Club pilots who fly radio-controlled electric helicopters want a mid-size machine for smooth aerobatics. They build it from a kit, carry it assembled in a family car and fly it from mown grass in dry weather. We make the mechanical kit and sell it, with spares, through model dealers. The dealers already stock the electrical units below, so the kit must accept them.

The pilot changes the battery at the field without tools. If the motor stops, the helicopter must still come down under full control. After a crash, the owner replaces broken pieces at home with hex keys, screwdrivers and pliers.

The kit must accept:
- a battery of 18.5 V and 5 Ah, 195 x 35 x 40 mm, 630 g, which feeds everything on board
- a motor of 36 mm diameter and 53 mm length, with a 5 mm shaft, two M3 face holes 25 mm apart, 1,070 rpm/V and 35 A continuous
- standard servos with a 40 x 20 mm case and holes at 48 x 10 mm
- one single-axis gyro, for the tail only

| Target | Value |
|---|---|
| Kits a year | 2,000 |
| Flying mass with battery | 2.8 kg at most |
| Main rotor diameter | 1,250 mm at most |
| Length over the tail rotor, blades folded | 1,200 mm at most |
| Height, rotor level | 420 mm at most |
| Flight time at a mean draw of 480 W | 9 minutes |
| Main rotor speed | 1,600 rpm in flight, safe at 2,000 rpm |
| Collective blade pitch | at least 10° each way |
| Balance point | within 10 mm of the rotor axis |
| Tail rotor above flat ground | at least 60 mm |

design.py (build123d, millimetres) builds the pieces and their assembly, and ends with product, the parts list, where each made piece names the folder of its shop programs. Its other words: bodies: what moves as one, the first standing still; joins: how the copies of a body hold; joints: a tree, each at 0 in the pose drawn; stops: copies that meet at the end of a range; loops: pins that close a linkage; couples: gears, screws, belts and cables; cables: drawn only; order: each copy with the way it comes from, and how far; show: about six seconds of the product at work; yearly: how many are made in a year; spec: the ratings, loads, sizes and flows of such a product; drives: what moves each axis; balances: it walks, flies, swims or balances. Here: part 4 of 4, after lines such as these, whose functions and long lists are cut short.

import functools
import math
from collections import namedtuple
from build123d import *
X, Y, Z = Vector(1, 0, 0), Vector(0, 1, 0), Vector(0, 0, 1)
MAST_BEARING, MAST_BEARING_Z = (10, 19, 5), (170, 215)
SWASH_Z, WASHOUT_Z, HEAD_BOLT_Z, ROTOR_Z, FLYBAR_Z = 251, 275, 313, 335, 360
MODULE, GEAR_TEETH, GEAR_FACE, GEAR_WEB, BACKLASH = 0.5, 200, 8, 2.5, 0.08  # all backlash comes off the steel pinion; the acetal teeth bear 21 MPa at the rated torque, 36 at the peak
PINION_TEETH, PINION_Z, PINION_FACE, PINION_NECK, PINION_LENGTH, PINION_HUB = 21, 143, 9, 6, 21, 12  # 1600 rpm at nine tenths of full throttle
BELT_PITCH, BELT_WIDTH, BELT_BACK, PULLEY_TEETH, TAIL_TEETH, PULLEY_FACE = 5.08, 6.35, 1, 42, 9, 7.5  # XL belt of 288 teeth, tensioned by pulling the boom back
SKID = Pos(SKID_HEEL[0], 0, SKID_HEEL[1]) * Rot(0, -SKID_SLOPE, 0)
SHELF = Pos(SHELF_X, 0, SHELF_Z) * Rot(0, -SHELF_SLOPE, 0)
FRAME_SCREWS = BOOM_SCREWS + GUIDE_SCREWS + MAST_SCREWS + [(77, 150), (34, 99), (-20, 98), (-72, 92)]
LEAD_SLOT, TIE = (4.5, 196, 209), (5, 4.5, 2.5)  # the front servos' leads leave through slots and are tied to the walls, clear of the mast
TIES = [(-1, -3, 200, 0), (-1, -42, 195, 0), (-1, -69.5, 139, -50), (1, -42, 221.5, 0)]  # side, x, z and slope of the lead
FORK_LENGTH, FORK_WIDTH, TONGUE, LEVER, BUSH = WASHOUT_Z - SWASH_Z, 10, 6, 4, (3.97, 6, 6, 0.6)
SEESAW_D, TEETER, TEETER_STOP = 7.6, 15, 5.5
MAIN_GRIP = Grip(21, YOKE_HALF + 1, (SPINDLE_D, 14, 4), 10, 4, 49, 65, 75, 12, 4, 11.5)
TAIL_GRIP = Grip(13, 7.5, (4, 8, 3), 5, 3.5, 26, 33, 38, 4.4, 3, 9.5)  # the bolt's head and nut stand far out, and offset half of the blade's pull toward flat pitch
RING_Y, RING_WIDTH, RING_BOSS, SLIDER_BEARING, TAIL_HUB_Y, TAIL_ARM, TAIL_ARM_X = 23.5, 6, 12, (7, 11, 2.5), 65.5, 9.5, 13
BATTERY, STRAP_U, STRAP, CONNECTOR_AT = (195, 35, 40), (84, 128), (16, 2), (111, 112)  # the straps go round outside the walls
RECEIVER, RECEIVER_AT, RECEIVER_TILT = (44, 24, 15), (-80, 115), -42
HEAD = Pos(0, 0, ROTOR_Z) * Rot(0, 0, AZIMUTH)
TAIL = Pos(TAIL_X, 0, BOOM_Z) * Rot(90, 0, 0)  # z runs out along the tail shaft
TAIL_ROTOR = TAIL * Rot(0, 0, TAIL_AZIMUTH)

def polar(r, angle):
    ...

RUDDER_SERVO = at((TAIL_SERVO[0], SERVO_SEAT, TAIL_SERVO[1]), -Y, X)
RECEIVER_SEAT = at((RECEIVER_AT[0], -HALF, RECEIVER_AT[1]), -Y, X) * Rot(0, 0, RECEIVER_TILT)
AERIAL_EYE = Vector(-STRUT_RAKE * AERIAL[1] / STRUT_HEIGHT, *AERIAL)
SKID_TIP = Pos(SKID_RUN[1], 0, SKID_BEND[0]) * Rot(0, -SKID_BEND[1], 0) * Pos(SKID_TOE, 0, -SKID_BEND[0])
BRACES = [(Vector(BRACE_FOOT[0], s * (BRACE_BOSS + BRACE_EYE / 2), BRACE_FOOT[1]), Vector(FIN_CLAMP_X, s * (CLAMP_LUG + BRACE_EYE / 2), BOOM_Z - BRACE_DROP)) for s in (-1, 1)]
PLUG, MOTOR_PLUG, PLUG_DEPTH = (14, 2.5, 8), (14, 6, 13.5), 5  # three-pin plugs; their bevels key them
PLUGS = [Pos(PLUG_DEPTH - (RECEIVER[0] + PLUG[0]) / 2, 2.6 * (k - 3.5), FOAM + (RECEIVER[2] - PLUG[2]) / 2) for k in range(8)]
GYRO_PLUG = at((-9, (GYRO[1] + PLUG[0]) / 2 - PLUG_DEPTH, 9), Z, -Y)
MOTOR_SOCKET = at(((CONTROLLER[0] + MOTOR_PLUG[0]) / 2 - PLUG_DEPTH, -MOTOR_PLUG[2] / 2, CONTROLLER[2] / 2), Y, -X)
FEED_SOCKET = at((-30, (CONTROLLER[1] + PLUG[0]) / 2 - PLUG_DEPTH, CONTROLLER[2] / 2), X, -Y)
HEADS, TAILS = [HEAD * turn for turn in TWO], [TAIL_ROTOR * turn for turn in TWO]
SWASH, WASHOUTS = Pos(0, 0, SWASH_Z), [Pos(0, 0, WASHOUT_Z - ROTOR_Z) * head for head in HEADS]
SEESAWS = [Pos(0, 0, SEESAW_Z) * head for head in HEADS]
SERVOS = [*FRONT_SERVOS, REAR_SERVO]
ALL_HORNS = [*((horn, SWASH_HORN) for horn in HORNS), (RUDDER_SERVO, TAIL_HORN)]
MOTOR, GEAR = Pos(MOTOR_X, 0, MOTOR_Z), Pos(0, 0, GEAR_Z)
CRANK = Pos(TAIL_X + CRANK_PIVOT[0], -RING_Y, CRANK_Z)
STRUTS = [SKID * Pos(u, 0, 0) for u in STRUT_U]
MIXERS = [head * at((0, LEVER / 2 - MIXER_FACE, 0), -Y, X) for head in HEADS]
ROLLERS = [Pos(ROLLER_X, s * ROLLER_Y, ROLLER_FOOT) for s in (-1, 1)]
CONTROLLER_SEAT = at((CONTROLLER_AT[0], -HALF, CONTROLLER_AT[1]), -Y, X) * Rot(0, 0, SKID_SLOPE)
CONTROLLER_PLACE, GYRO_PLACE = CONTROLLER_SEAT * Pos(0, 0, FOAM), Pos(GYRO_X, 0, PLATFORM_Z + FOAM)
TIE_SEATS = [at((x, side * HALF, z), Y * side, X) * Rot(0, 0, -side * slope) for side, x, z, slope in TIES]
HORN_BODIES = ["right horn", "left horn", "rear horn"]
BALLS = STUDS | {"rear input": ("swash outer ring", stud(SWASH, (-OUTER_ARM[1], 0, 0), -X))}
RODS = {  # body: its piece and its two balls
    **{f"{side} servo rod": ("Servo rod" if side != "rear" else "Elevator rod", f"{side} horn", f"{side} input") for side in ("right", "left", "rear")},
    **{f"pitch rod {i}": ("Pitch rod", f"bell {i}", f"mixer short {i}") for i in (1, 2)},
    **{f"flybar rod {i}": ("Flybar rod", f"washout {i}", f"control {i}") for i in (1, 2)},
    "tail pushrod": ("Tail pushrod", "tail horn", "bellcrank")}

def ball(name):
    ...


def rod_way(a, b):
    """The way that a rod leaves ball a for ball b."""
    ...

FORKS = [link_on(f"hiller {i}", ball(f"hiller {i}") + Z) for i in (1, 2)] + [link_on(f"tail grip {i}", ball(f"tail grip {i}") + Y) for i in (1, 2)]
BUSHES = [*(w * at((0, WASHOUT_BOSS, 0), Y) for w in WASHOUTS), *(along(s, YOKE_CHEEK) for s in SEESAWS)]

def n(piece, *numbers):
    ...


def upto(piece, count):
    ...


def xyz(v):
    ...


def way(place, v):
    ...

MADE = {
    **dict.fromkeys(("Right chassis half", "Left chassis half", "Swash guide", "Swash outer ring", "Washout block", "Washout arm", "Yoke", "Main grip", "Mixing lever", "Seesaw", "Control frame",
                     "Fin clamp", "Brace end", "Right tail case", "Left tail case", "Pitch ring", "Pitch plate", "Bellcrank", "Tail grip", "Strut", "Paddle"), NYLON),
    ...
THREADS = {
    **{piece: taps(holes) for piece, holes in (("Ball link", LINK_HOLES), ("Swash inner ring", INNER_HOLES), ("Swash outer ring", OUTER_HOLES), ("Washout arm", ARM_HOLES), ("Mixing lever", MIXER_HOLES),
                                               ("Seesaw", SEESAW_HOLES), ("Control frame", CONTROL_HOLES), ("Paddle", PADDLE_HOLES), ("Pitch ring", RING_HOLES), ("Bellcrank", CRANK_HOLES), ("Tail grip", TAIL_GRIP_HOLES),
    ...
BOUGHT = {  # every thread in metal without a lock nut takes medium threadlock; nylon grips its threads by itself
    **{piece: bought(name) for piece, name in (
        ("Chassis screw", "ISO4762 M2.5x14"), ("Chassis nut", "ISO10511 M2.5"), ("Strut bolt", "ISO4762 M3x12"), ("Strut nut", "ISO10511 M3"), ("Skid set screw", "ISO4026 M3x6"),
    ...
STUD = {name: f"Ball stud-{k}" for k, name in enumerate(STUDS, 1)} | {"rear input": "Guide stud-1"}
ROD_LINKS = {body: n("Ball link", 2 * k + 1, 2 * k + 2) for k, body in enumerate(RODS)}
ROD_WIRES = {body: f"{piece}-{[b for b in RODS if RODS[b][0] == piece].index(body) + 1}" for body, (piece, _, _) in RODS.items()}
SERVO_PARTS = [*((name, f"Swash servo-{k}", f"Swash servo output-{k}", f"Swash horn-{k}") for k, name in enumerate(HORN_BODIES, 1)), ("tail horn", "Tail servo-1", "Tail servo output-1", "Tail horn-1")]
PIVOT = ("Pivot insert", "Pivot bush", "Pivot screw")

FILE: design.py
BODIES = {
    "chassis": ["Left chassis half-1"],
    "motor": ["Motor bell-1", "Pinion-1", "Pinion set screw-1"],
    "mast": ["Mast-1", "Collar-1", "Collar set screw-1", "Drive pulley-1", "Drive pulley flange-1", "Pulley pin-1", "Clutch rollers-1", "Mast clip-1", "Yoke-1", "Head bolt-1", "Head nut-1", "Spindle-1", *upto("Damper", 4),
             *upto("Grip bearing inner", 4),
             *(c for piece in ("Mast bearing inner", "Hub bearing inner", "Mast shim", "Washout pin", "Damper spacer", "Grip spacer", "Thrust washer", "Spindle washer", "Spindle screw") for c in upto(piece, 2))],
    "main gear": ["Main gear-1", "Freewheel hub-1", "Clutch cup-1", *upto("Gear screw", 3), *upto("Hub bearing outer", 2)],
    "right roller": ["Roller-1"], "left roller": ["Roller-2"],
    **{name: [output, horn, f"Horn screw-{k}", f"Horn nut-{k}"] for k, (name, _, output, horn) in enumerate(SERVO_PARTS, 1)},
    "swash ball": ["Swash ball-1"], "swash inner ring": ["Swash inner ring-1", "Swash ball seat-1", "Swash bearing inner-1"], "swash outer ring": ["Swash outer ring-1", "Swash bearing outer-1", *upto("Swash washer", 3), *upto("Swash screw", 3)],
    "washout block": ["Washout block-1", *(c for piece in PIVOT for c in n(piece, 1, 2))],
    "seesaw": ["Seesaw-1", *upto("Flybar bearing outer", 2), *(c for piece in PIVOT for c in n(piece, 3, 4))],
    "flybar": ["Flybar-1", "Control frame-1", *upto("Flybar bearing inner", 2), *upto("Flybar set screw", 2), *upto("Paddle", 2), *upto("Paddle nut", 2)],
    "tail shaft": ["Tail shaft-1", "Tail pulley-1", "Tail pulley flange-1", "Tail pulley pin-1", "Tail hub-1", "Tail hub set screw-1", *upto("Tail grip bearing inner", 4),
                   *(c for piece in ("Tail bearing inner", "Tail thrust washer", "Tail grip washer", "Tail grip screw") for c in upto(piece, 2))],
    "tail slider": ["Slider sleeve-1", "Pitch plate-1", *upto("Slider bearing inner", 2), *upto("Slider shim", 2)], "pitch ring": ["Pitch ring-1", *upto("Slider bearing outer", 2)],
    "bellcrank": ["Bellcrank-1", *upto("Bellcrank bearing outer", 2)], **{body: [ROD_WIRES[body], *ROD_LINKS[body]] for body in RODS}}
for i in (1, 2):
    BODIES |= {f"grip {i}": [f"{piece}-{i}" for piece in ("Main grip", "Grip shim", "Thrust race", "Main blade", "Trailing strip", "Blade weight", "Weight filler", "Upper cuff", "Lower cuff", "Blade bush",
                                                          "Blade bolt", "Blade nut", "Mixer insert", "Mixer spacer", "Mixer screw")]
               + [c for piece in ("Grip bearing outer", "Mixer bearing inner", "Mixer shim", "Cuff screw", "Cuff nut") for c in n(piece, 2 * i - 1, 2 * i)],
               f"tail grip {i}": [f"{piece}-{i}" for piece in ("Tail grip", "Tail grip shim", "Tail thrust race", "Tail blade", "Tail blade bolt", "Tail blade nut")] + n("Tail grip bearing outer", 2 * i - 1, 2 * i),
               f"mixer {i}": [f"Mixing lever-{i}", *n("Mixer bearing outer", 2 * i - 1, 2 * i)], f"washout arm {i}": [f"Washout arm-{i}"], f"mixer link {i}": [f"Double link-{i}"],
               f"washout link {i}": [f"Fork link-{i}", f"Fork pin-{i}"], f"tail link {i}": [f"Fork link-{i + 2}", f"Fork pin-{i + 2}"]}
for name, (body, _) in BALLS.items():
    BODIES[body].append(STUD[name])


def joint(name, kind, on, moves, place, axis, reach=None, **more):
    return {"name": name, "type": kind, "on": on, "moves": moves, "at": xyz(place.position), "axis": way(place, axis), **({"range": [-reach, reach]} if reach else {}), **more}


def ball_loop(body, name):
    return {"type": "ball", "between": [BALLS[name][0], body], "at": xyz(ball(name)), "axis": way(BALLS[name][1], Z)}


SERVO_JOINTS = ["right servo", "left servo", "rear servo"]
JOINTS = [
    joint("main rotor", "hinge", "chassis", "mast", Pos(0, 0, MAST_BEARING_Z[0]), -Z),
    joint("freewheel", "hinge", "mast", "main gear", GEAR, -Z, holds_by=["Clutch rollers-1", "Clutch cup-1"]),  # the rollers hold one way only: the rotor overruns a stopped gear
    joint("motor", "hinge", "chassis", "motor", MOTOR, -Z),
    *(joint(f"{side} roller", "hinge", "chassis", f"{side} roller", place, -Z) for side, place in zip(("right", "left"), ROLLERS)),
    joint("tail rotor", "hinge", "chassis", "tail shaft", TAIL, Z),
    *(joint(name, "hinge", "chassis", body, Pos(servo.position), Y, 40) for name, body, servo in zip(SERVO_JOINTS, HORN_BODIES, SERVOS)),
    joint("tail servo", "hinge", "chassis", "tail horn", RUDDER_SERVO, Z, 32),
    joint("collective", "slide", "mast", "swash ball", SWASH, Z),
    joint("cyclic", "ball", "swash ball", "swash inner ring", SWASH, Z),
    joint("swash bearing", "hinge", "swash inner ring", "swash outer ring", SWASH, Z),
    joint("washout", "slide", "mast", "washout block", WASHOUTS[0], Z),
    joint("flybar teeter", "hinge", "mast", "seesaw", SEESAWS[0], X, TEETER),
    joint("flybar pitch", "hinge", "seesaw", "flybar", SEESAWS[0], Y),
    joint("tail slider", "slide", "tail shaft", "tail slider", TAIL * Pos(0, 0, RING_Y), Z),
    joint("pitch ring", "hinge", "tail slider", "pitch ring", TAIL * Pos(0, 0, RING_Y), Z),
    joint("bellcrank", "hinge", "chassis", "bellcrank", CRANK, Z),
    *(joint(body, "ball", BALLS[a][0], body, BALLS[a][1], Z) for body, (_, a, _) in RODS.items())]
LOOPS = [*(ball_loop(body, b) for body, (_, _, b) in RODS.items()),
         {"type": "slot", "between": ["bellcrank", "pitch ring"], "at": xyz(ball("pitch ring")), "axis": [0, 1, 0], "along": [0, 0, 1]},
         {"type": "slot", "between": ["chassis", "swash outer ring"], "at": [-1.5, 0, SWASH_Z], "axis": [1, 0, 0], "along": [0, 0, 1]}]
for i in (1, 2):
    JOINTS += [joint(f"blade pitch {i}", "hinge", "mast", f"grip {i}", HEADS[i - 1] * Pos(MAIN_GRIP.start, 0, 0), -X),  # the spindle also flaps a little in its O-rings
               joint(f"mixer {i}", "hinge", f"grip {i}", f"mixer {i}", MIXERS[i - 1], Z),
               joint(f"mixer link {i}", "ball", "seesaw", f"mixer link {i}", BALLS[f"seesaw {i}"][1], Z),
               joint(f"washout arm {i}", "hinge", "washout block", f"washout arm {i}", BUSHES[i - 1], Z),
               joint(f"washout link {i}", "hinge", f"washout arm {i}", f"washout link {i}", FORKS[i - 1] * Pos(FORK_LENGTH, 0, 0), Y),
               joint(f"tail pitch {i}", "hinge", "tail shaft", f"tail grip {i}", TAILS[i - 1] * Pos(TAIL_GRIP.start, 0, TAIL_HUB_Y), X),
               joint(f"tail link {i}", "hinge", "tail slider", f"tail link {i}", FORKS[i + 1] * Pos(FORK_LENGTH, 0, 0), Y)]
    LOOPS += [ball_loop(f"mixer link {i}", f"mixer long {i}"), ball_loop(f"washout link {i}", f"hiller {i}"), ball_loop(f"tail link {i}", f"tail grip {i}")]

# Every link snaps on at both ends; the far ends stand under LOOPS only
SOCKETS = [*((ROD_LINKS[body][0], a) for body, (_, a, _) in RODS.items()), *((f"Double link-{i}", f"seesaw {i}") for i in (1, 2))]
JOINS = [
    ["Right chassis half-1", "Boom-1", "clamp"], ["Right tail case-1", "Boom-1", "clamp"], ["Fin clamp-1", "Boom-1", "clamp"], ["Windscreen-1", "Canopy-1", "glue"],
    ["Grommet-1", "Right chassis half-1", "press"], ["Grommet-2", "Left chassis half-1", "press"],
    *([c, "Boom-1", "glue"] for c in upto("Rod guide", 2)), *(["Aerial tube-1", c, "press"] for c in upto("Strut", 2)),
    *([f"Skid cap-{k + 1}", f"Skid-{k // 2 + 1}", "press"] for k in range(4)), *([f"Skid ring-{k + 1}", f"Skid-{k // 3 + 1}", "press"] for k in range(6)),
    *([f"Brace end-{k + 1}", f"Brace-{k // 2 + 1}", "glue"] for k in range(4)), *([f"Fork pin-{k}", f"Fork link-{k}", "press"] for k in range(1, 5)),
    ["Pulley pin-1", "Drive pulley-1", "press"], ["Clutch cup-1", "Freewheel hub-1", "press"], ["Tail pulley pin-1", "Tail pulley-1", "press"], ["Tail pulley flange-1", "Tail shaft-1", "press"],
    ["Drive pulley flange-1", "Drive pulley-1", "weld"],  # by ultrasound
    ["Swash ball seat-1", "Swash inner ring-1", "press"], ["Swash bearing inner-1", "Swash inner ring-1", "glue"], ["Swash bearing outer-1", "Swash outer ring-1", "press"],
    *([link, STUD[name], "snap"] for link, name in SOCKETS), ["Tail bearing outer-1", "Left tail case-1", "press"], ["Tail bearing outer-2", "Right tail case-1", "press"],
    *([c, "Left chassis half-1", "press"] for c in (*upto("Chassis nut", len(FRAME_SCREWS)), *n("Strut nut", 2, 4), "Roller nut-2")), *([c, "Right chassis half-1", "press"] for c in (*n("Strut nut", 1, 3), "Roller nut-1")),
    *([f"Pivot insert-{k}", "Washout block-1" if k < 3 else "Seesaw-1", "press"] for k in range(1, 5)),  # the inserts are pressed in hot
    # These inner rings slide on by hand and turn with their shafts by friction
    *([c, shaft, "press"] for piece, count, shaft in (("Mast bearing inner", 2, "Mast-1"), ("Tail bearing inner", 2, "Tail shaft-1"), ("Tail grip bearing inner", 4, "Tail hub-1")) for c in upto(piece, count)),
    # The foam tape sticks by itself and peels off again
    ["Controller pad-1", "Right chassis half-1", "glue"], ["Speed controller-1", "Controller pad-1", "glue"], ["Receiver pad-1", "Right chassis half-1", "glue"],
    ["Gyro pad-1", "Left chassis half-1", "glue"], ["Gyro-1", "Gyro pad-1", "glue"], ["Regulator-1", "Gyro pad-1", "glue"], ["Connector pad-1", "Right chassis half-1", "glue"], ["Controller plug-1", "Connector pad-1", "glue"],
    # The straps close by hook and loop, and the plugs hold by their spring contacts; all open by hand
    ["Receiver strap-1", "Receiver-1", "tie"], *([c, "Battery-1", "tie"] for c in upto("Battery strap", 2)), *([c, "Receiver-1", "press"] for c in upto("Receiver plug", len(PLUGS))),
    ["Motor plug-1", "Speed controller-1", "press"], ["Regulator plug-1", "Speed controller-1", "press"], ["Gyro plug-1", "Gyro-1", "press"], ["Rail tie-1", "Left chassis half-1", "tie"],
    *([f"Cable tie-{k}", f"{'Right' if side < 0 else 'Left'} chassis half-1", "tie"] for k, (side, *_) in enumerate(TIES, 1)),
    *([f"{a}-{i}", b.format(i), how] for i in (1, 2) for a, b, how in (
        ("Upper cuff", "Main blade-{}", "glue"), ("Lower cuff", "Main blade-{}", "glue"), ("Washout pin", "Yoke-1", "press"), ("Hub bearing outer", "Freewheel hub-1", "press"),
        ("Flybar bearing outer", "Seesaw-1", "press"), ("Slider bearing outer", "Pitch ring-1", "press"), ("Bellcrank bearing outer", "Bellcrank-1", "press"), ("Blade bush", "Main blade-{}", "glue"),
        ("Trailing strip", "Main blade-{}", "glue"), ("Blade weight", "Main blade-{}", "glue"), ("Weight filler", "Main blade-{}", "glue"), ("Mixer insert", "Main grip-{}", "press"))),
    *([f"{bearing} outer-{k + 1}", f"{seat}-{k // 2 + 1}", "press"] for bearing, seat in (("Grip bearing", "Main grip"), ("Tail grip bearing", "Tail grip"), ("Mixer bearing", "Mixing lever")) for k in range(4))]


def put(copies, source=None, travel=30, **more):
    return {"put": [copies] if isinstance(copies, str) else copies, **({"from": xyz(source), "travel": travel} if source is not None else {}), **more}


def group(name, *steps):
    return {"group": name, "steps": list(steps)}


def bearing(piece, k):
    return [f"{piece} inner-{k}", f"{piece} outer-{k}"]


def studs(*names):
    return [put(STUD[name], way(BALLS[name][1], Z), 12) for name in names]


def rod_group(body):
    _, a, b = RODS[body]
    return group(body, put(ROD_WIRES[body]), put(ROD_LINKS[body][0], -rod_way(a, b), 10), put(ROD_LINKS[body][1], -rod_way(b, a), 10))


def snap_on(body):
    _, a, b = RODS[body]
    return [rod_group(body), put(f"@{body}", (BALLS[a][1].z_axis.direction + BALLS[b][1].z_axis.direction).normalized(), 15)]


def inserts(*numbers):
    return [put(f"Pivot insert-{k}", way(BUSHES[k - 1], Z), 8) for k in numbers]


def pivot(k):
    return [put(f"{piece}-{k}", way(BUSHES[k - 1], Z), 15) for piece in PIVOT[1:]]


def fork(k):
    return [put(f"Fork link-{k}", way(FORKS[k - 1], Z), 12), put(f"Fork pin-{k}", way(FORKS[k - 1], Y), 10)]


def main_grip(i):
    out, side = Vector(way(HEADS[i - 1], X)), Vector(way(MIXERS[i - 1], Z))
    lever = group(f"mixer {i}", put(f"Mixing lever-{i}"), put(bearing("Mixer bearing", 2 * i - 1), -side, 5), put(f"Mixer spacer-{i}", side, 8), put(bearing("Mixer bearing", 2 * i), side, 5),
                  *studs(f"mixer long {i}", f"mixer short {i}"))
    return [put(f"Damper-{2 * i - 1}", out, 35), put(f"Damper spacer-{i}", out, 35), put(f"Damper-{2 * i}", out, 35), put(f"Grip spacer-{i}", out, 35),
            group(f"grip {i}", put(f"Main grip-{i}"), put(bearing("Grip bearing", 2 * i - 1), -out, 30), put(bearing("Grip bearing", 2 * i), out, 50), put(f"Grip shim-{i}", out, 50),
                  put([f"Thrust race-{i}", f"Thrust washer-{i}"], out, 50), put(f"Mixer insert-{i}", side, 8), put(f"Mixer shim-{2 * i - 1}", side, 5),
                  lever, put(f"@mixer {i}", side, 10), put(f"Mixer shim-{2 * i}", side, 8), put(f"Mixer screw-{i}", side, 18)),
            put(f"@grip {i}", out, 65), put(f"Spindle washer-{i}", out, 40), put(f"Spindle screw-{i}", out, 45)]


def tail_grip(i):
    out = Vector(way(TAILS[i - 1], X))
    return [group(f"tail grip {i}", put(f"Tail grip-{i}"), put(bearing("Tail grip bearing", 2 * i - 1), -out, 10), put(bearing("Tail grip bearing", 2 * i), out, 30), put(f"Tail grip shim-{i}", out, 30),
                  put([f"Tail thrust race-{i}", f"Tail thrust washer-{i}"], out, 30), *studs(f"tail grip {i}")),
            put(f"@tail grip {i}", out, 20), put(f"Tail grip washer-{i}", out, 20), put(f"Tail grip screw-{i}", out, 25), put(f"Tail blade-{i}", out, 20),
            put(f"Tail blade nut-{i}", Y, 8), put(f"Tail blade bolt-{i}", -Y, 30)]


def main_blade(i):
    return [group(f"blade {i}", put(f"Main blade-{i}"), put(f"Trailing strip-{i}", way(HEADS[i - 1], Y), 10), put(f"Blade weight-{i}", -Z, 10), put(f"Weight filler-{i}", in_place="poured"),
                  put(f"Upper cuff-{i}", Z, 10), put(f"Lower cuff-{i}", -Z, 10), put(f"Blade bush-{i}", Z, 15), put(n("Cuff screw", 2 * i - 1, 2 * i), Z, 20), put(n("Cuff nut", 2 * i - 1, 2 * i), -Z, 8)),
            put(f"@blade {i}", way(HEADS[i - 1], X), 30), put(f"Blade nut-{i}", -Z, 10), put(f"Blade bolt-{i}", Z, 35)]


def servo(k, source):
    name, case, output, horn = SERVO_PARTS[k - 1]
    out = Vector(way(ALL_HORNS[k - 1][0], Z))
    grommets, eyelets, screws = (n(piece, *range(4 * k - 3, 4 * k + 1)) for piece in ("Servo grommet", "Servo eyelet", "Servo screw"))
    return [group(f"servo {k}", put([case, output]), put(grommets, source, 8), put(eyelets, source, 8)), put(f"@servo {k}", source, 35), put(screws, source, 30),
            group(name, put(horn), *studs(name), put(f"Horn nut-{k}", -out, 8)), put(f"@{name}", out, 12), put(f"Horn screw-{k}", out, 12)]


def brace(i):
    back = (BRACES[i - 1][1] - BRACES[i - 1][0]).normalized()
    return [group(f"brace {i}", put(f"Brace-{i}"), put(f"Brace end-{2 * i - 1}", -back, 15), put(f"Brace end-{2 * i}", back, 15)),
            put(f"@brace {i}", Y * (2 * i - 3), 30), put(f"Brace screw-{i}", Y * (2 * i - 3), 15)]


FORWARD, UP, ACROSS = Vector(way(SKID, X)), Vector(way(SKID, Z)), Vector(way(HEAD, Y))
LIP_TILT = 2  # the pack is tipped up over its lip
ORDER = [
    put("Left chassis half-1"), put(upto("Chassis nut", len(FRAME_SCREWS)), Y, 20), put(n("Strut nut", 2, 4), -Y, 20),
    put("Roller nut-2", -Y, 20), put(["Roller sleeve-2", "Roller-2"], -Y, 25), put("Roller screw-2", Z, 70), *servo(3, Y), *servo(4, Y),
    group("mast", put("Mast-1"), group("pulley", put("Drive pulley-1"), put("Drive pulley flange-1", Z, 12)), put("@pulley", -Z, 45), put("Pulley pin-1", -ACROSS, 45),
          put("Belt-1", in_place="wound"),  # the endless belt is looped over the bare mast and laid round its pulley
          put(bearing("Mast bearing", 1), Z, 165), put("Collar-1", Z, 160), put("Collar set screw-1", -Y, 10),
          put(bearing("Mast bearing", 2), Z, 120), put("Mast shim-2", -Z, 30),
          group("gear", put("Freewheel hub-1"), put(["Clutch cup-1", "Clutch rollers-1"], Z, 20), put(bearing("Hub bearing", 1), -Z, 10), put(bearing("Hub bearing", 2), Z, 10), put("Main gear-1", Z, 20), put(upto("Gear screw", 3), Z, 15)),
          put("@gear", -Z, 30), put("Mast shim-1", -Z, 10), put("Mast clip-1", -X, 20),
          group("swashplate", group("outer ring", put("Swash outer ring-1"), put(bearing("Swash bearing", 1), -Z, 10), put(upto("Swash washer", 3), -Z, 5), put(upto("Swash screw", 3), -Z, 10)), put("@outer ring"),
                group("inner ring", put("Swash inner ring-1"), put(["Swash ball-1", "Swash ball seat-1"], Z, 12), *studs("bell 1", "bell 2", "hiller 1", "hiller 2")),
                put("@inner ring", Z, 20), *studs("right input", "left input", "rear input")),
          put("@swashplate", Z, 95), rod_group("rear servo rod"), put("@rear servo rod", -X, 30)),
    put("@mast", -Y, 80), put("Swash guide-1", -X, 30),
    put("Boom-1", -X, 620),  # the belt is drawn through it with a hook, and given its quarter twist
    group("pushrod", put("Tail pushrod-1"), put(ROD_LINKS["tail pushrod"][0], X, 10)), put("@pushrod", -Y, 20),
    group("right half", put("Right chassis half-1"), put(n("Strut nut", 1, 3), Y, 20), put("Roller nut-1", Y, 20), put(["Roller sleeve-1", "Roller-1"], Y, 25), put("Roller screw-1", Z, 70)),
    put("@right half", -Y, 60), put(upto("Chassis screw", len(FRAME_SCREWS)), -Y, 35),
    group("motor", put(["Motor stator-1", "Motor bell-1"]), put("Pinion-1", -Z, 25), put("Pinion set screw-1", -Y, 8), put("Motor plate-1", -Z, 30), put(upto("Motor screw", 2), -Z, 12)),
    put("@motor", Z, 90), put(n("Motor plate screw", 1, 2), -Y, 12), put(n("Motor plate screw", 3, 4), Y, 12),

    put("Rod guide-2", -X, 380), put("Fin clamp-1", -X, 200), put("Rod guide-1", -X, 180), put("Stabiliser-1", Z, 10), put(upto("Stabiliser screw", 2), Z, 10),
    group("tail shaft", put("Tail shaft-1"), put("Tail pulley-1", Y, 25), put("Tail pulley pin-1", way(TAIL_ROTOR, Y), 15)), put("@tail shaft", -Y, 30), put("Tail pulley flange-1", Y, 15),
    group("left case", put("Left tail case-1"), put(bearing("Tail bearing", 1), -Y, 15)), put("@left case", Y, 30),
    group("right case", put("Right tail case-1"), put(bearing("Tail bearing", 2), Y, 15)), put("@right case", -Y, 75),
    put("Fin-1", Y, 10), put(upto("Tail case screw", 3), -Y, 30), put(upto("Tail case nut", 3), Y, 8),
    group("slider", put("Pitch ring-1"), put(bearing("Slider bearing", 1), Y, 8), put("Slider shim-1", -Y, 8), put(bearing("Slider bearing", 2), -Y, 8), *studs("pitch ring"),
          put("Slider sleeve-1", Y, 36), put("Slider shim-2", -Y, 30), put("Pitch plate-1", -Y, 30)),
    put("@slider", -Y, 55),
    group("bellcrank", put("Bellcrank-1"), put(bearing("Bellcrank bearing", 1), -Z, 5), put("Bellcrank spacer-1", Z, 8), put(bearing("Bellcrank bearing", 2), Z, 5), put("Bellcrank shim-2", Z, 5)),
    put("@bellcrank", -Z, 15), put("Bellcrank shim-1", -Z, 5), put("Bellcrank screw-1", -Z, 20), put("Bellcrank nut-1", Z, 8), put(ROD_LINKS["tail pushrod"][1], -X, 10), *studs("bellcrank"),
    group("tail rotor", put("Tail hub-1"), *tail_grip(1), *tail_grip(2)), put("@tail rotor", -Y, 15), put("Tail hub set screw-1", way(TAIL_ROTOR, Y), 8), *fork(3), *fork(4),

    group("landing gear", put(upto("Skid", 2)), put(n("Skid ring", 3, 6), -FORWARD, 210), put("Strut-2", -FORWARD, 205), put(n("Skid ring", 2, 5), -FORWARD, 140), put("Strut-1", -FORWARD, 80),
          put(n("Skid ring", 1, 4), -FORWARD, 55), put(n("Skid set screw", 1, 3), Y, 10), put(n("Skid set screw", 2, 4), -Y, 10), put(n("Skid cap", 1, 3), -FORWARD, 10),
          put(n("Skid cap", 2, 4), way(SKID * SKID_TIP, X), 10), put("Aerial tube-1", -FORWARD, 150)),
    put("@landing gear", -UP, 20), put(upto("Strut bolt", 4), -UP, 15), *brace(1), *brace(2), put("Brace bolt-1", -Y, 25), put("Brace nut-1", Y, 8),

    group("washout", put("Washout block-1"), *inserts(1, 2), *(step for i in (1, 2) for step in (put(f"Washout arm-{i}", way(BUSHES[i - 1], Z), 30), *pivot(i), *studs(f"washout {i}")))),
    put("@washout", Z, 65), *fork(1), *fork(2),
    group("head", put("Yoke-1"), put(upto("Washout pin", 2), -Z, 10), put("Spindle-1", way(HEAD, X), 65), *main_grip(1), *main_grip(2),
          group("seesaw", put("Seesaw-1"), *inserts(3, 4), put(bearing("Flybar bearing", 1), ACROSS, 5), put(bearing("Flybar bearing", 2), -ACROSS, 5), *studs("seesaw 1", "seesaw 2")),
          put("@seesaw", Z, 15), *pivot(3), *pivot(4), put("Double link-1", -ACROSS, 10), put("Double link-2", ACROSS, 10), put("Control frame-1", Z, 15), *studs("control 1", "control 2"),
          put("Flybar-1", ACROSS, 240), put(upto("Flybar set screw", 2), Z, 8),
          *(put(f"{piece}-{i}", out, 22) for i, out in ((1, ACROSS), (2, -ACROSS)) for piece in ("Paddle nut", "Paddle"))),
    put("@head", Z, 60), put("Head bolt-1", -ACROSS, 30), put("Head nut-1", ACROSS, 8),
    *servo(1, -Y), *servo(2, Y), *(step for body in RODS if body not in ("rear servo rod", "tail pushrod") for step in snap_on(body)),

    put("Gyro pad-1", Z, 10), put(["Gyro-1", "Regulator-1"], Z, 40), put(["Controller pad-1", "Connector pad-1", "Receiver pad-1"], -Y, 10), put(["Speed controller-1", "Receiver-1"], -Y, 20),
    put("Receiver strap-1", in_place="wound"), *(put(plug, way(RECEIVER_SEAT, -X), 10) for plug in upto("Receiver plug", len(PLUGS))),
    put("Motor plug-1", way(CONTROLLER_SEAT, X), 10), put("Regulator plug-1", way(CONTROLLER_SEAT, Y), 10), put("Gyro plug-1", Y, 10), put([*upto("Cable tie", len(TIES)), "Rail tie-1"], in_place="tied"),
    put("Battery-1", way(SHELF * Rot(0, -LIP_TILT, 0), X), 200, turn={"at": xyz((SHELF * Pos(0, 0, BATTERY[2])).position), "axis": [0, -1, 0], "angle": LIP_TILT}),
    put(upto("Battery strap", 2), in_place="wound"), put(["Battery plug-1", "Controller plug-1"], -Y, 20), *main_blade(1), *main_blade(2),
    group("canopy", put("Canopy-1"), put("Windscreen-1", Z, 90)), put("@canopy", X, 290), put("Grommet-1", -Y, 10), put("Grommet-2", Y, 10)]


def lead(d, colours, *points, side=Y, twist=0):
    """Wires side by side on the chassis, through points; the ends, and any point between, are given as (point, direction)."""
    aimed = lambda p: isinstance(p, tuple) and len(p) == 2
    spots = [Vector(p[0] if aimed(p) else p) for p in points]
    ways = [(Vector(p[1]) if aimed(p) else (spots[k] - spots[k - 1]).normalized() + (spots[k + 1] - spots[k]).normalized()).normalized() for k, p in enumerate(points)]
    side = Vector(side)
    sides = [side := (side - w * side.dot(w)).normalized().rotate(Axis((0, 0, 0), w), twist * (0 < k < 4) / 3) for k, w in enumerate(ways)]
    return [{"d": d, "finish": f"{colour} plastic", "through": [["chassis", xyz(p + s * (d + 0.05) * (k - (len(colours) - 1) / 2)), xyz(w)] for p, w, s in zip(spots, ways, sides)]}
            for k, colour in enumerate(colours)]


def u_turn(x, y, z, r, hand):
    """A level half circle that starts forward and ends aft."""
    return [(Vector(x, y, z) + Vector(polar(r, hand * a)), polar(1, hand * (a + 90))) for a in range(-90, 91, 45)]


def behind(place, size):
    """Where a lead leaves its plug, and which way."""
    return (place * Pos(-size[0] / 2, 0, size[2] / 2)).position, Vector(way(place, -X))


def from_plug(k, colours, *points, d=1.2):
    face, out = behind(RECEIVER_SEAT * PLUGS[k], PLUG)
    return lead(d, colours, (face, out), face + out * 5, *points)


def through_tie(k):
    return (TIE_SEATS[k] * Pos(0, 0, TIE[1] / 2)).position, way(TIE_SEATS[k], X)


POWER, SERVO_LEAD, GYRO_LEAD = ("black", "red"), ("white", "red", "black"), ("#f0d060", "red", "#503020")
TUBE = STRUTS[0] * Pos(AERIAL_EYE)
CABLES = [
    *lead(4, POWER, ((SHELF * Pos(180, -4, BATTERY[2])).position, (-1, 0, 1.2)), (210, -7, 163), (186, -22, 157), (165, -31, 135), (146, -31.5, 118), (131, -29.5, 112.5), ((120, -27, CONNECTOR_AT[1]), -X), side=(0, 1, 1)),
    *lead(4, POWER, ((95, -27, CONNECTOR_AT[1]), -X), (78, -33, 113), (58, -39, 115), (32, -39, 108), (4, -38, 102), (-22, -38, 98), ((-41, -32, 96), (-3, 2, 0)), side=Z),
    *lead(4, ("yellow",) * 3, behind(CONTROLLER_PLACE * MOTOR_SOCKET, MOTOR_PLUG), (48, -29, 102.5), (61, -29.5, 115), (67, -29, 138), (75, -29, 160), *u_turn(96, -11, 170, 18, 1), ((70.5, 7, 170), -X), side=Z, twist=90),
    *lead(1.6, ("#d8601e", "#503020"), behind(CONTROLLER_PLACE * FEED_SOCKET, PLUG), (-49, -27, 123), (-61, -24.5, 131), (through_tie(2)[0], -Vector(through_tie(2)[1])), (-76, -26.5, 152),
          (-81, -26.5, 178), (-79, -26.5, 190), (-75, -23, 197), ((-73, -15, 198), Y), side=X),
    *from_plug(0, GYRO_LEAD, (-124, -33, 141), (-126, -34, 154), (-117, -35, 173), (-94, -34, 196), (-76, -29, 208), (-67, -22, 219), (-68, -8, 233), (-75, 6, 236), (-73, 20, 225), (-62, 28, 208), (-50, 29, 199),
               ((-33.5, 28, 198), X)),
    *from_plug(1, SERVO_LEAD, (-120, -31, 143), (-122, -32, 155), (-113, -34, 172), (-92, -35, 192), (-72, -30, 204), (-63, -23, 215), (-63, -8, 228), (-66, 8, 230), (-63, 21, 226), (-54, 25, 222), through_tie(3),
               ((-3, 23.3, 221.5), X), ((8.5, 23.5, 210), -Z), ((8.5, 21.7, 205.8), (0, -1, -1)), ((8.5, 17.5, 204), -Y), ((13.5, 12.5, 204), X)),

    *from_plug(2, SERVO_LEAD, (-116, -30, 145), (-117, -31, 157), (-108, -34, 171), (-89, -37, 186), (-70, -34, 195), (-55, -26, 195), through_tie(1), through_tie(0), ((3, -23.3, 200), X), ((6.9, -21.7, 200), (1, 1, 0)),
               ((8.5, -17.8, 200), Y), ((10.1, -13.9, 200), (1, 1, 0)), ((14, -12.3, 200), X)),
    *from_plug(3, GYRO_LEAD, (-112.5, -30, 147), (-113, -28, 160), (-104, -27, 178), (-93, -28, 194), (-87, -25, 204), ((-85.5, -16, 207), Y)),
    *from_plug(4, SERVO_LEAD, (-109, -30, 149), (-108, -28, 162), (-98, -26, 177), (-89, -26, 189), (-86, -23, 197), ((-85.5, -16, 200), Y)),
    *from_plug(5, POWER, (-106, -31, 151), (-100, -31, 165), (-88, -32, 179), (-73, -30, 189), (-67, -24, 199), ((-66, -15, 202), Y), d=1.6),
    *from_plug(6, POWER, (-103.5, -31, 152.5), (-97, -32, 164), (-85, -33, 175), (-70, -30, 185), (-64.5, -24, 193), ((-64, -15, 196), Y), d=1.6),
    *from_plug(7, SERVO_LEAD, (-100, -32, 152), (-92, -34, 155), (-82, -33, 148), (-60, -33, 129), (-40, -32, 119), ((-33, -28, 104), -Z)),
    *lead(1.2, SERVO_LEAD, behind(GYRO_PLACE * GYRO_PLUG, PLUG), (-115, 33, 198), (-124, 31, 170), (-138, 28, 135), (-140, 28, 115), (-130, 28, 110), (-119, 28, 119), ((-108, 28, 121), X), side=Z),
    *lead(1, ("red",), ((RECEIVER_SEAT * Pos(RECEIVER[0] / 2, 0, 12)).position, way(RECEIVER_SEAT, X)), (-55, -37, 89), (-32, -33, 73), (10, 0, 70), (58, 24, 67), (110, 32, 71), (200, 36, 73), (216, 36, 67), (231, 37, 51),
          (246, 38, 35), (244, 42, 31), (238, 45, 35), (226, 45, 51), (213, 45, 66), (198, 46, 71), (120, 48, 67), (96, 48, 65.3), *((TUBE * Pos(u, 0, -drop)).position for u, drop in ((141, 0), (130, 0), (-25, 0), (-100, 1.4), (-175, 5.8), (-240, 11.9), (-250, 13))), (-307, 48, 31.5), (-309, 47, 39), (-291, 45, 50),
          (-265, 40, 54), (-244, 35, 71), (-223, 30, 86), (-186, 31, 98), (-174, 27, 122), ((-169, 7, 151), (0, -1, 1)))]


def flying(rotor, right, left, rear, tail, teeter=0, **more):
    return {"move": {"main rotor": rotor, "right servo": right, "left servo": left, "rear servo": rear, "tail servo": tail, "flybar teeter": teeter}, "seconds": 1.2, **more}


product = {
    "name": "Mikado electric model helicopter",
    "yearly": 2000,
    "pieces": {**{name: {"folder": name.lower().replace(" ", "_"), **piece, **({"threads": THREADS[name]} if name in THREADS else {})} for name, piece in MADE.items()}, **BOUGHT},
    "bodies": BODIES, "joins": JOINS, "joints": JOINTS, "loops": LOOPS,
    "stops": [{"joint": "flybar teeter", "at": s * TEETER, "between": ["Seesaw-1", "Yoke-1"]} for s in (-1, 1)],
    "couples": [{"follows": "motor", "drive": "main rotor", "ratio": -GEAR_TEETH / PINION_TEETH, "between": ["Pinion-1", "Main gear-1"]},  # under power, with the freewheel locked
                {"follows": "tail rotor", "drive": "main rotor", "ratio": PULLEY_TEETH / TAIL_TEETH, "between": ["Tail pulley-1", "Drive pulley-1"], "belt": "Belt-1"}],  # with a quarter twist in the boom
    # The gears and the belt run open, as on any such model: it is flown well clear of people
    "drives": [{"joint": "main rotor", "by": ["Motor stator-1", "Motor bell-1"], "rated": 2.8, "peak": 4.8, "speed": 9600},  # at 35 and 60 A
               *({"joint": name, "by": [f"Swash servo-{k}", f"Swash servo output-{k}"], "rated": 0.2, "peak": 0.45, "speed": 400} for k, name in enumerate(SERVO_JOINTS, 1)),
               {"joint": "tail servo", "by": ["Tail servo-1", "Tail servo output-1"], "rated": 0.12, "peak": 0.3, "speed": 600}],
    "balances": True,
    # Supply: the 5S pack (18.5 V, 26 A in a climb, 60 A peak) feeds the speed controller through the keyed 60 A connector, which is also the isolator. Like any flight pack
    # it has no fuse or cut-out, which would stop the radio too: the controller limits the current, and on low voltage stops only the motor, so the model can autorotate.
    # The controller drives the motor's three phases through a keyed plug, senses its speed from them, and passes the pack's voltage (2 A) to the regulator's plug.
    # The regulator (5.5 V, 5 A, 7.5 A peak) feeds the receiver's rail through two 3 A plugs, each on 22 AWG wire; with every servo stalled the rail draws 4.7 A.
    # On that rail: the three swash servos (1.2 A each at stall, own potentiometers), the throttle lead (throttle hold stops the motor), and the gyro's
    # rudder and gain leads; the tail servo (1 A) plugs into the gyro. The 35 MHz aerial runs out through its tube.
    "cables": CABLES,
    "order": ORDER,
    "show": [flying(0, 32, 32, 32, 32), flying(0, -33, -33, -33, -32), flying(90, 8, 8, 8, 0), flying(450, 14, 14, 14, 12, steady=True), flying(810, 2, 2, 32, 12, 6, steady=True),
             flying(1170, 26, -6, 9, -12, -6, steady=True)],
    "spec": {"grams": 2400, "size": [None, None, 370], "volts": 18.5, "watts": 480, "run_hours": 0.15,
             "work": [{"drive": "tail servo", "by": "motor", "out": "tail pitch 1", "travel": 50, "newtons": 100, "rated": 300}],
             "loads": [{"on": "Main blade-1", "newtons": 1300, "way": way(HEAD, X)}, {"on": "Tail blade-1", "newtons": 510, "way": way(TAIL_ROTOR, X)},  # flung out at the limit of 2000 rpm
                       {"joint": "main rotor", "newton_metres": 4.8}]},
}
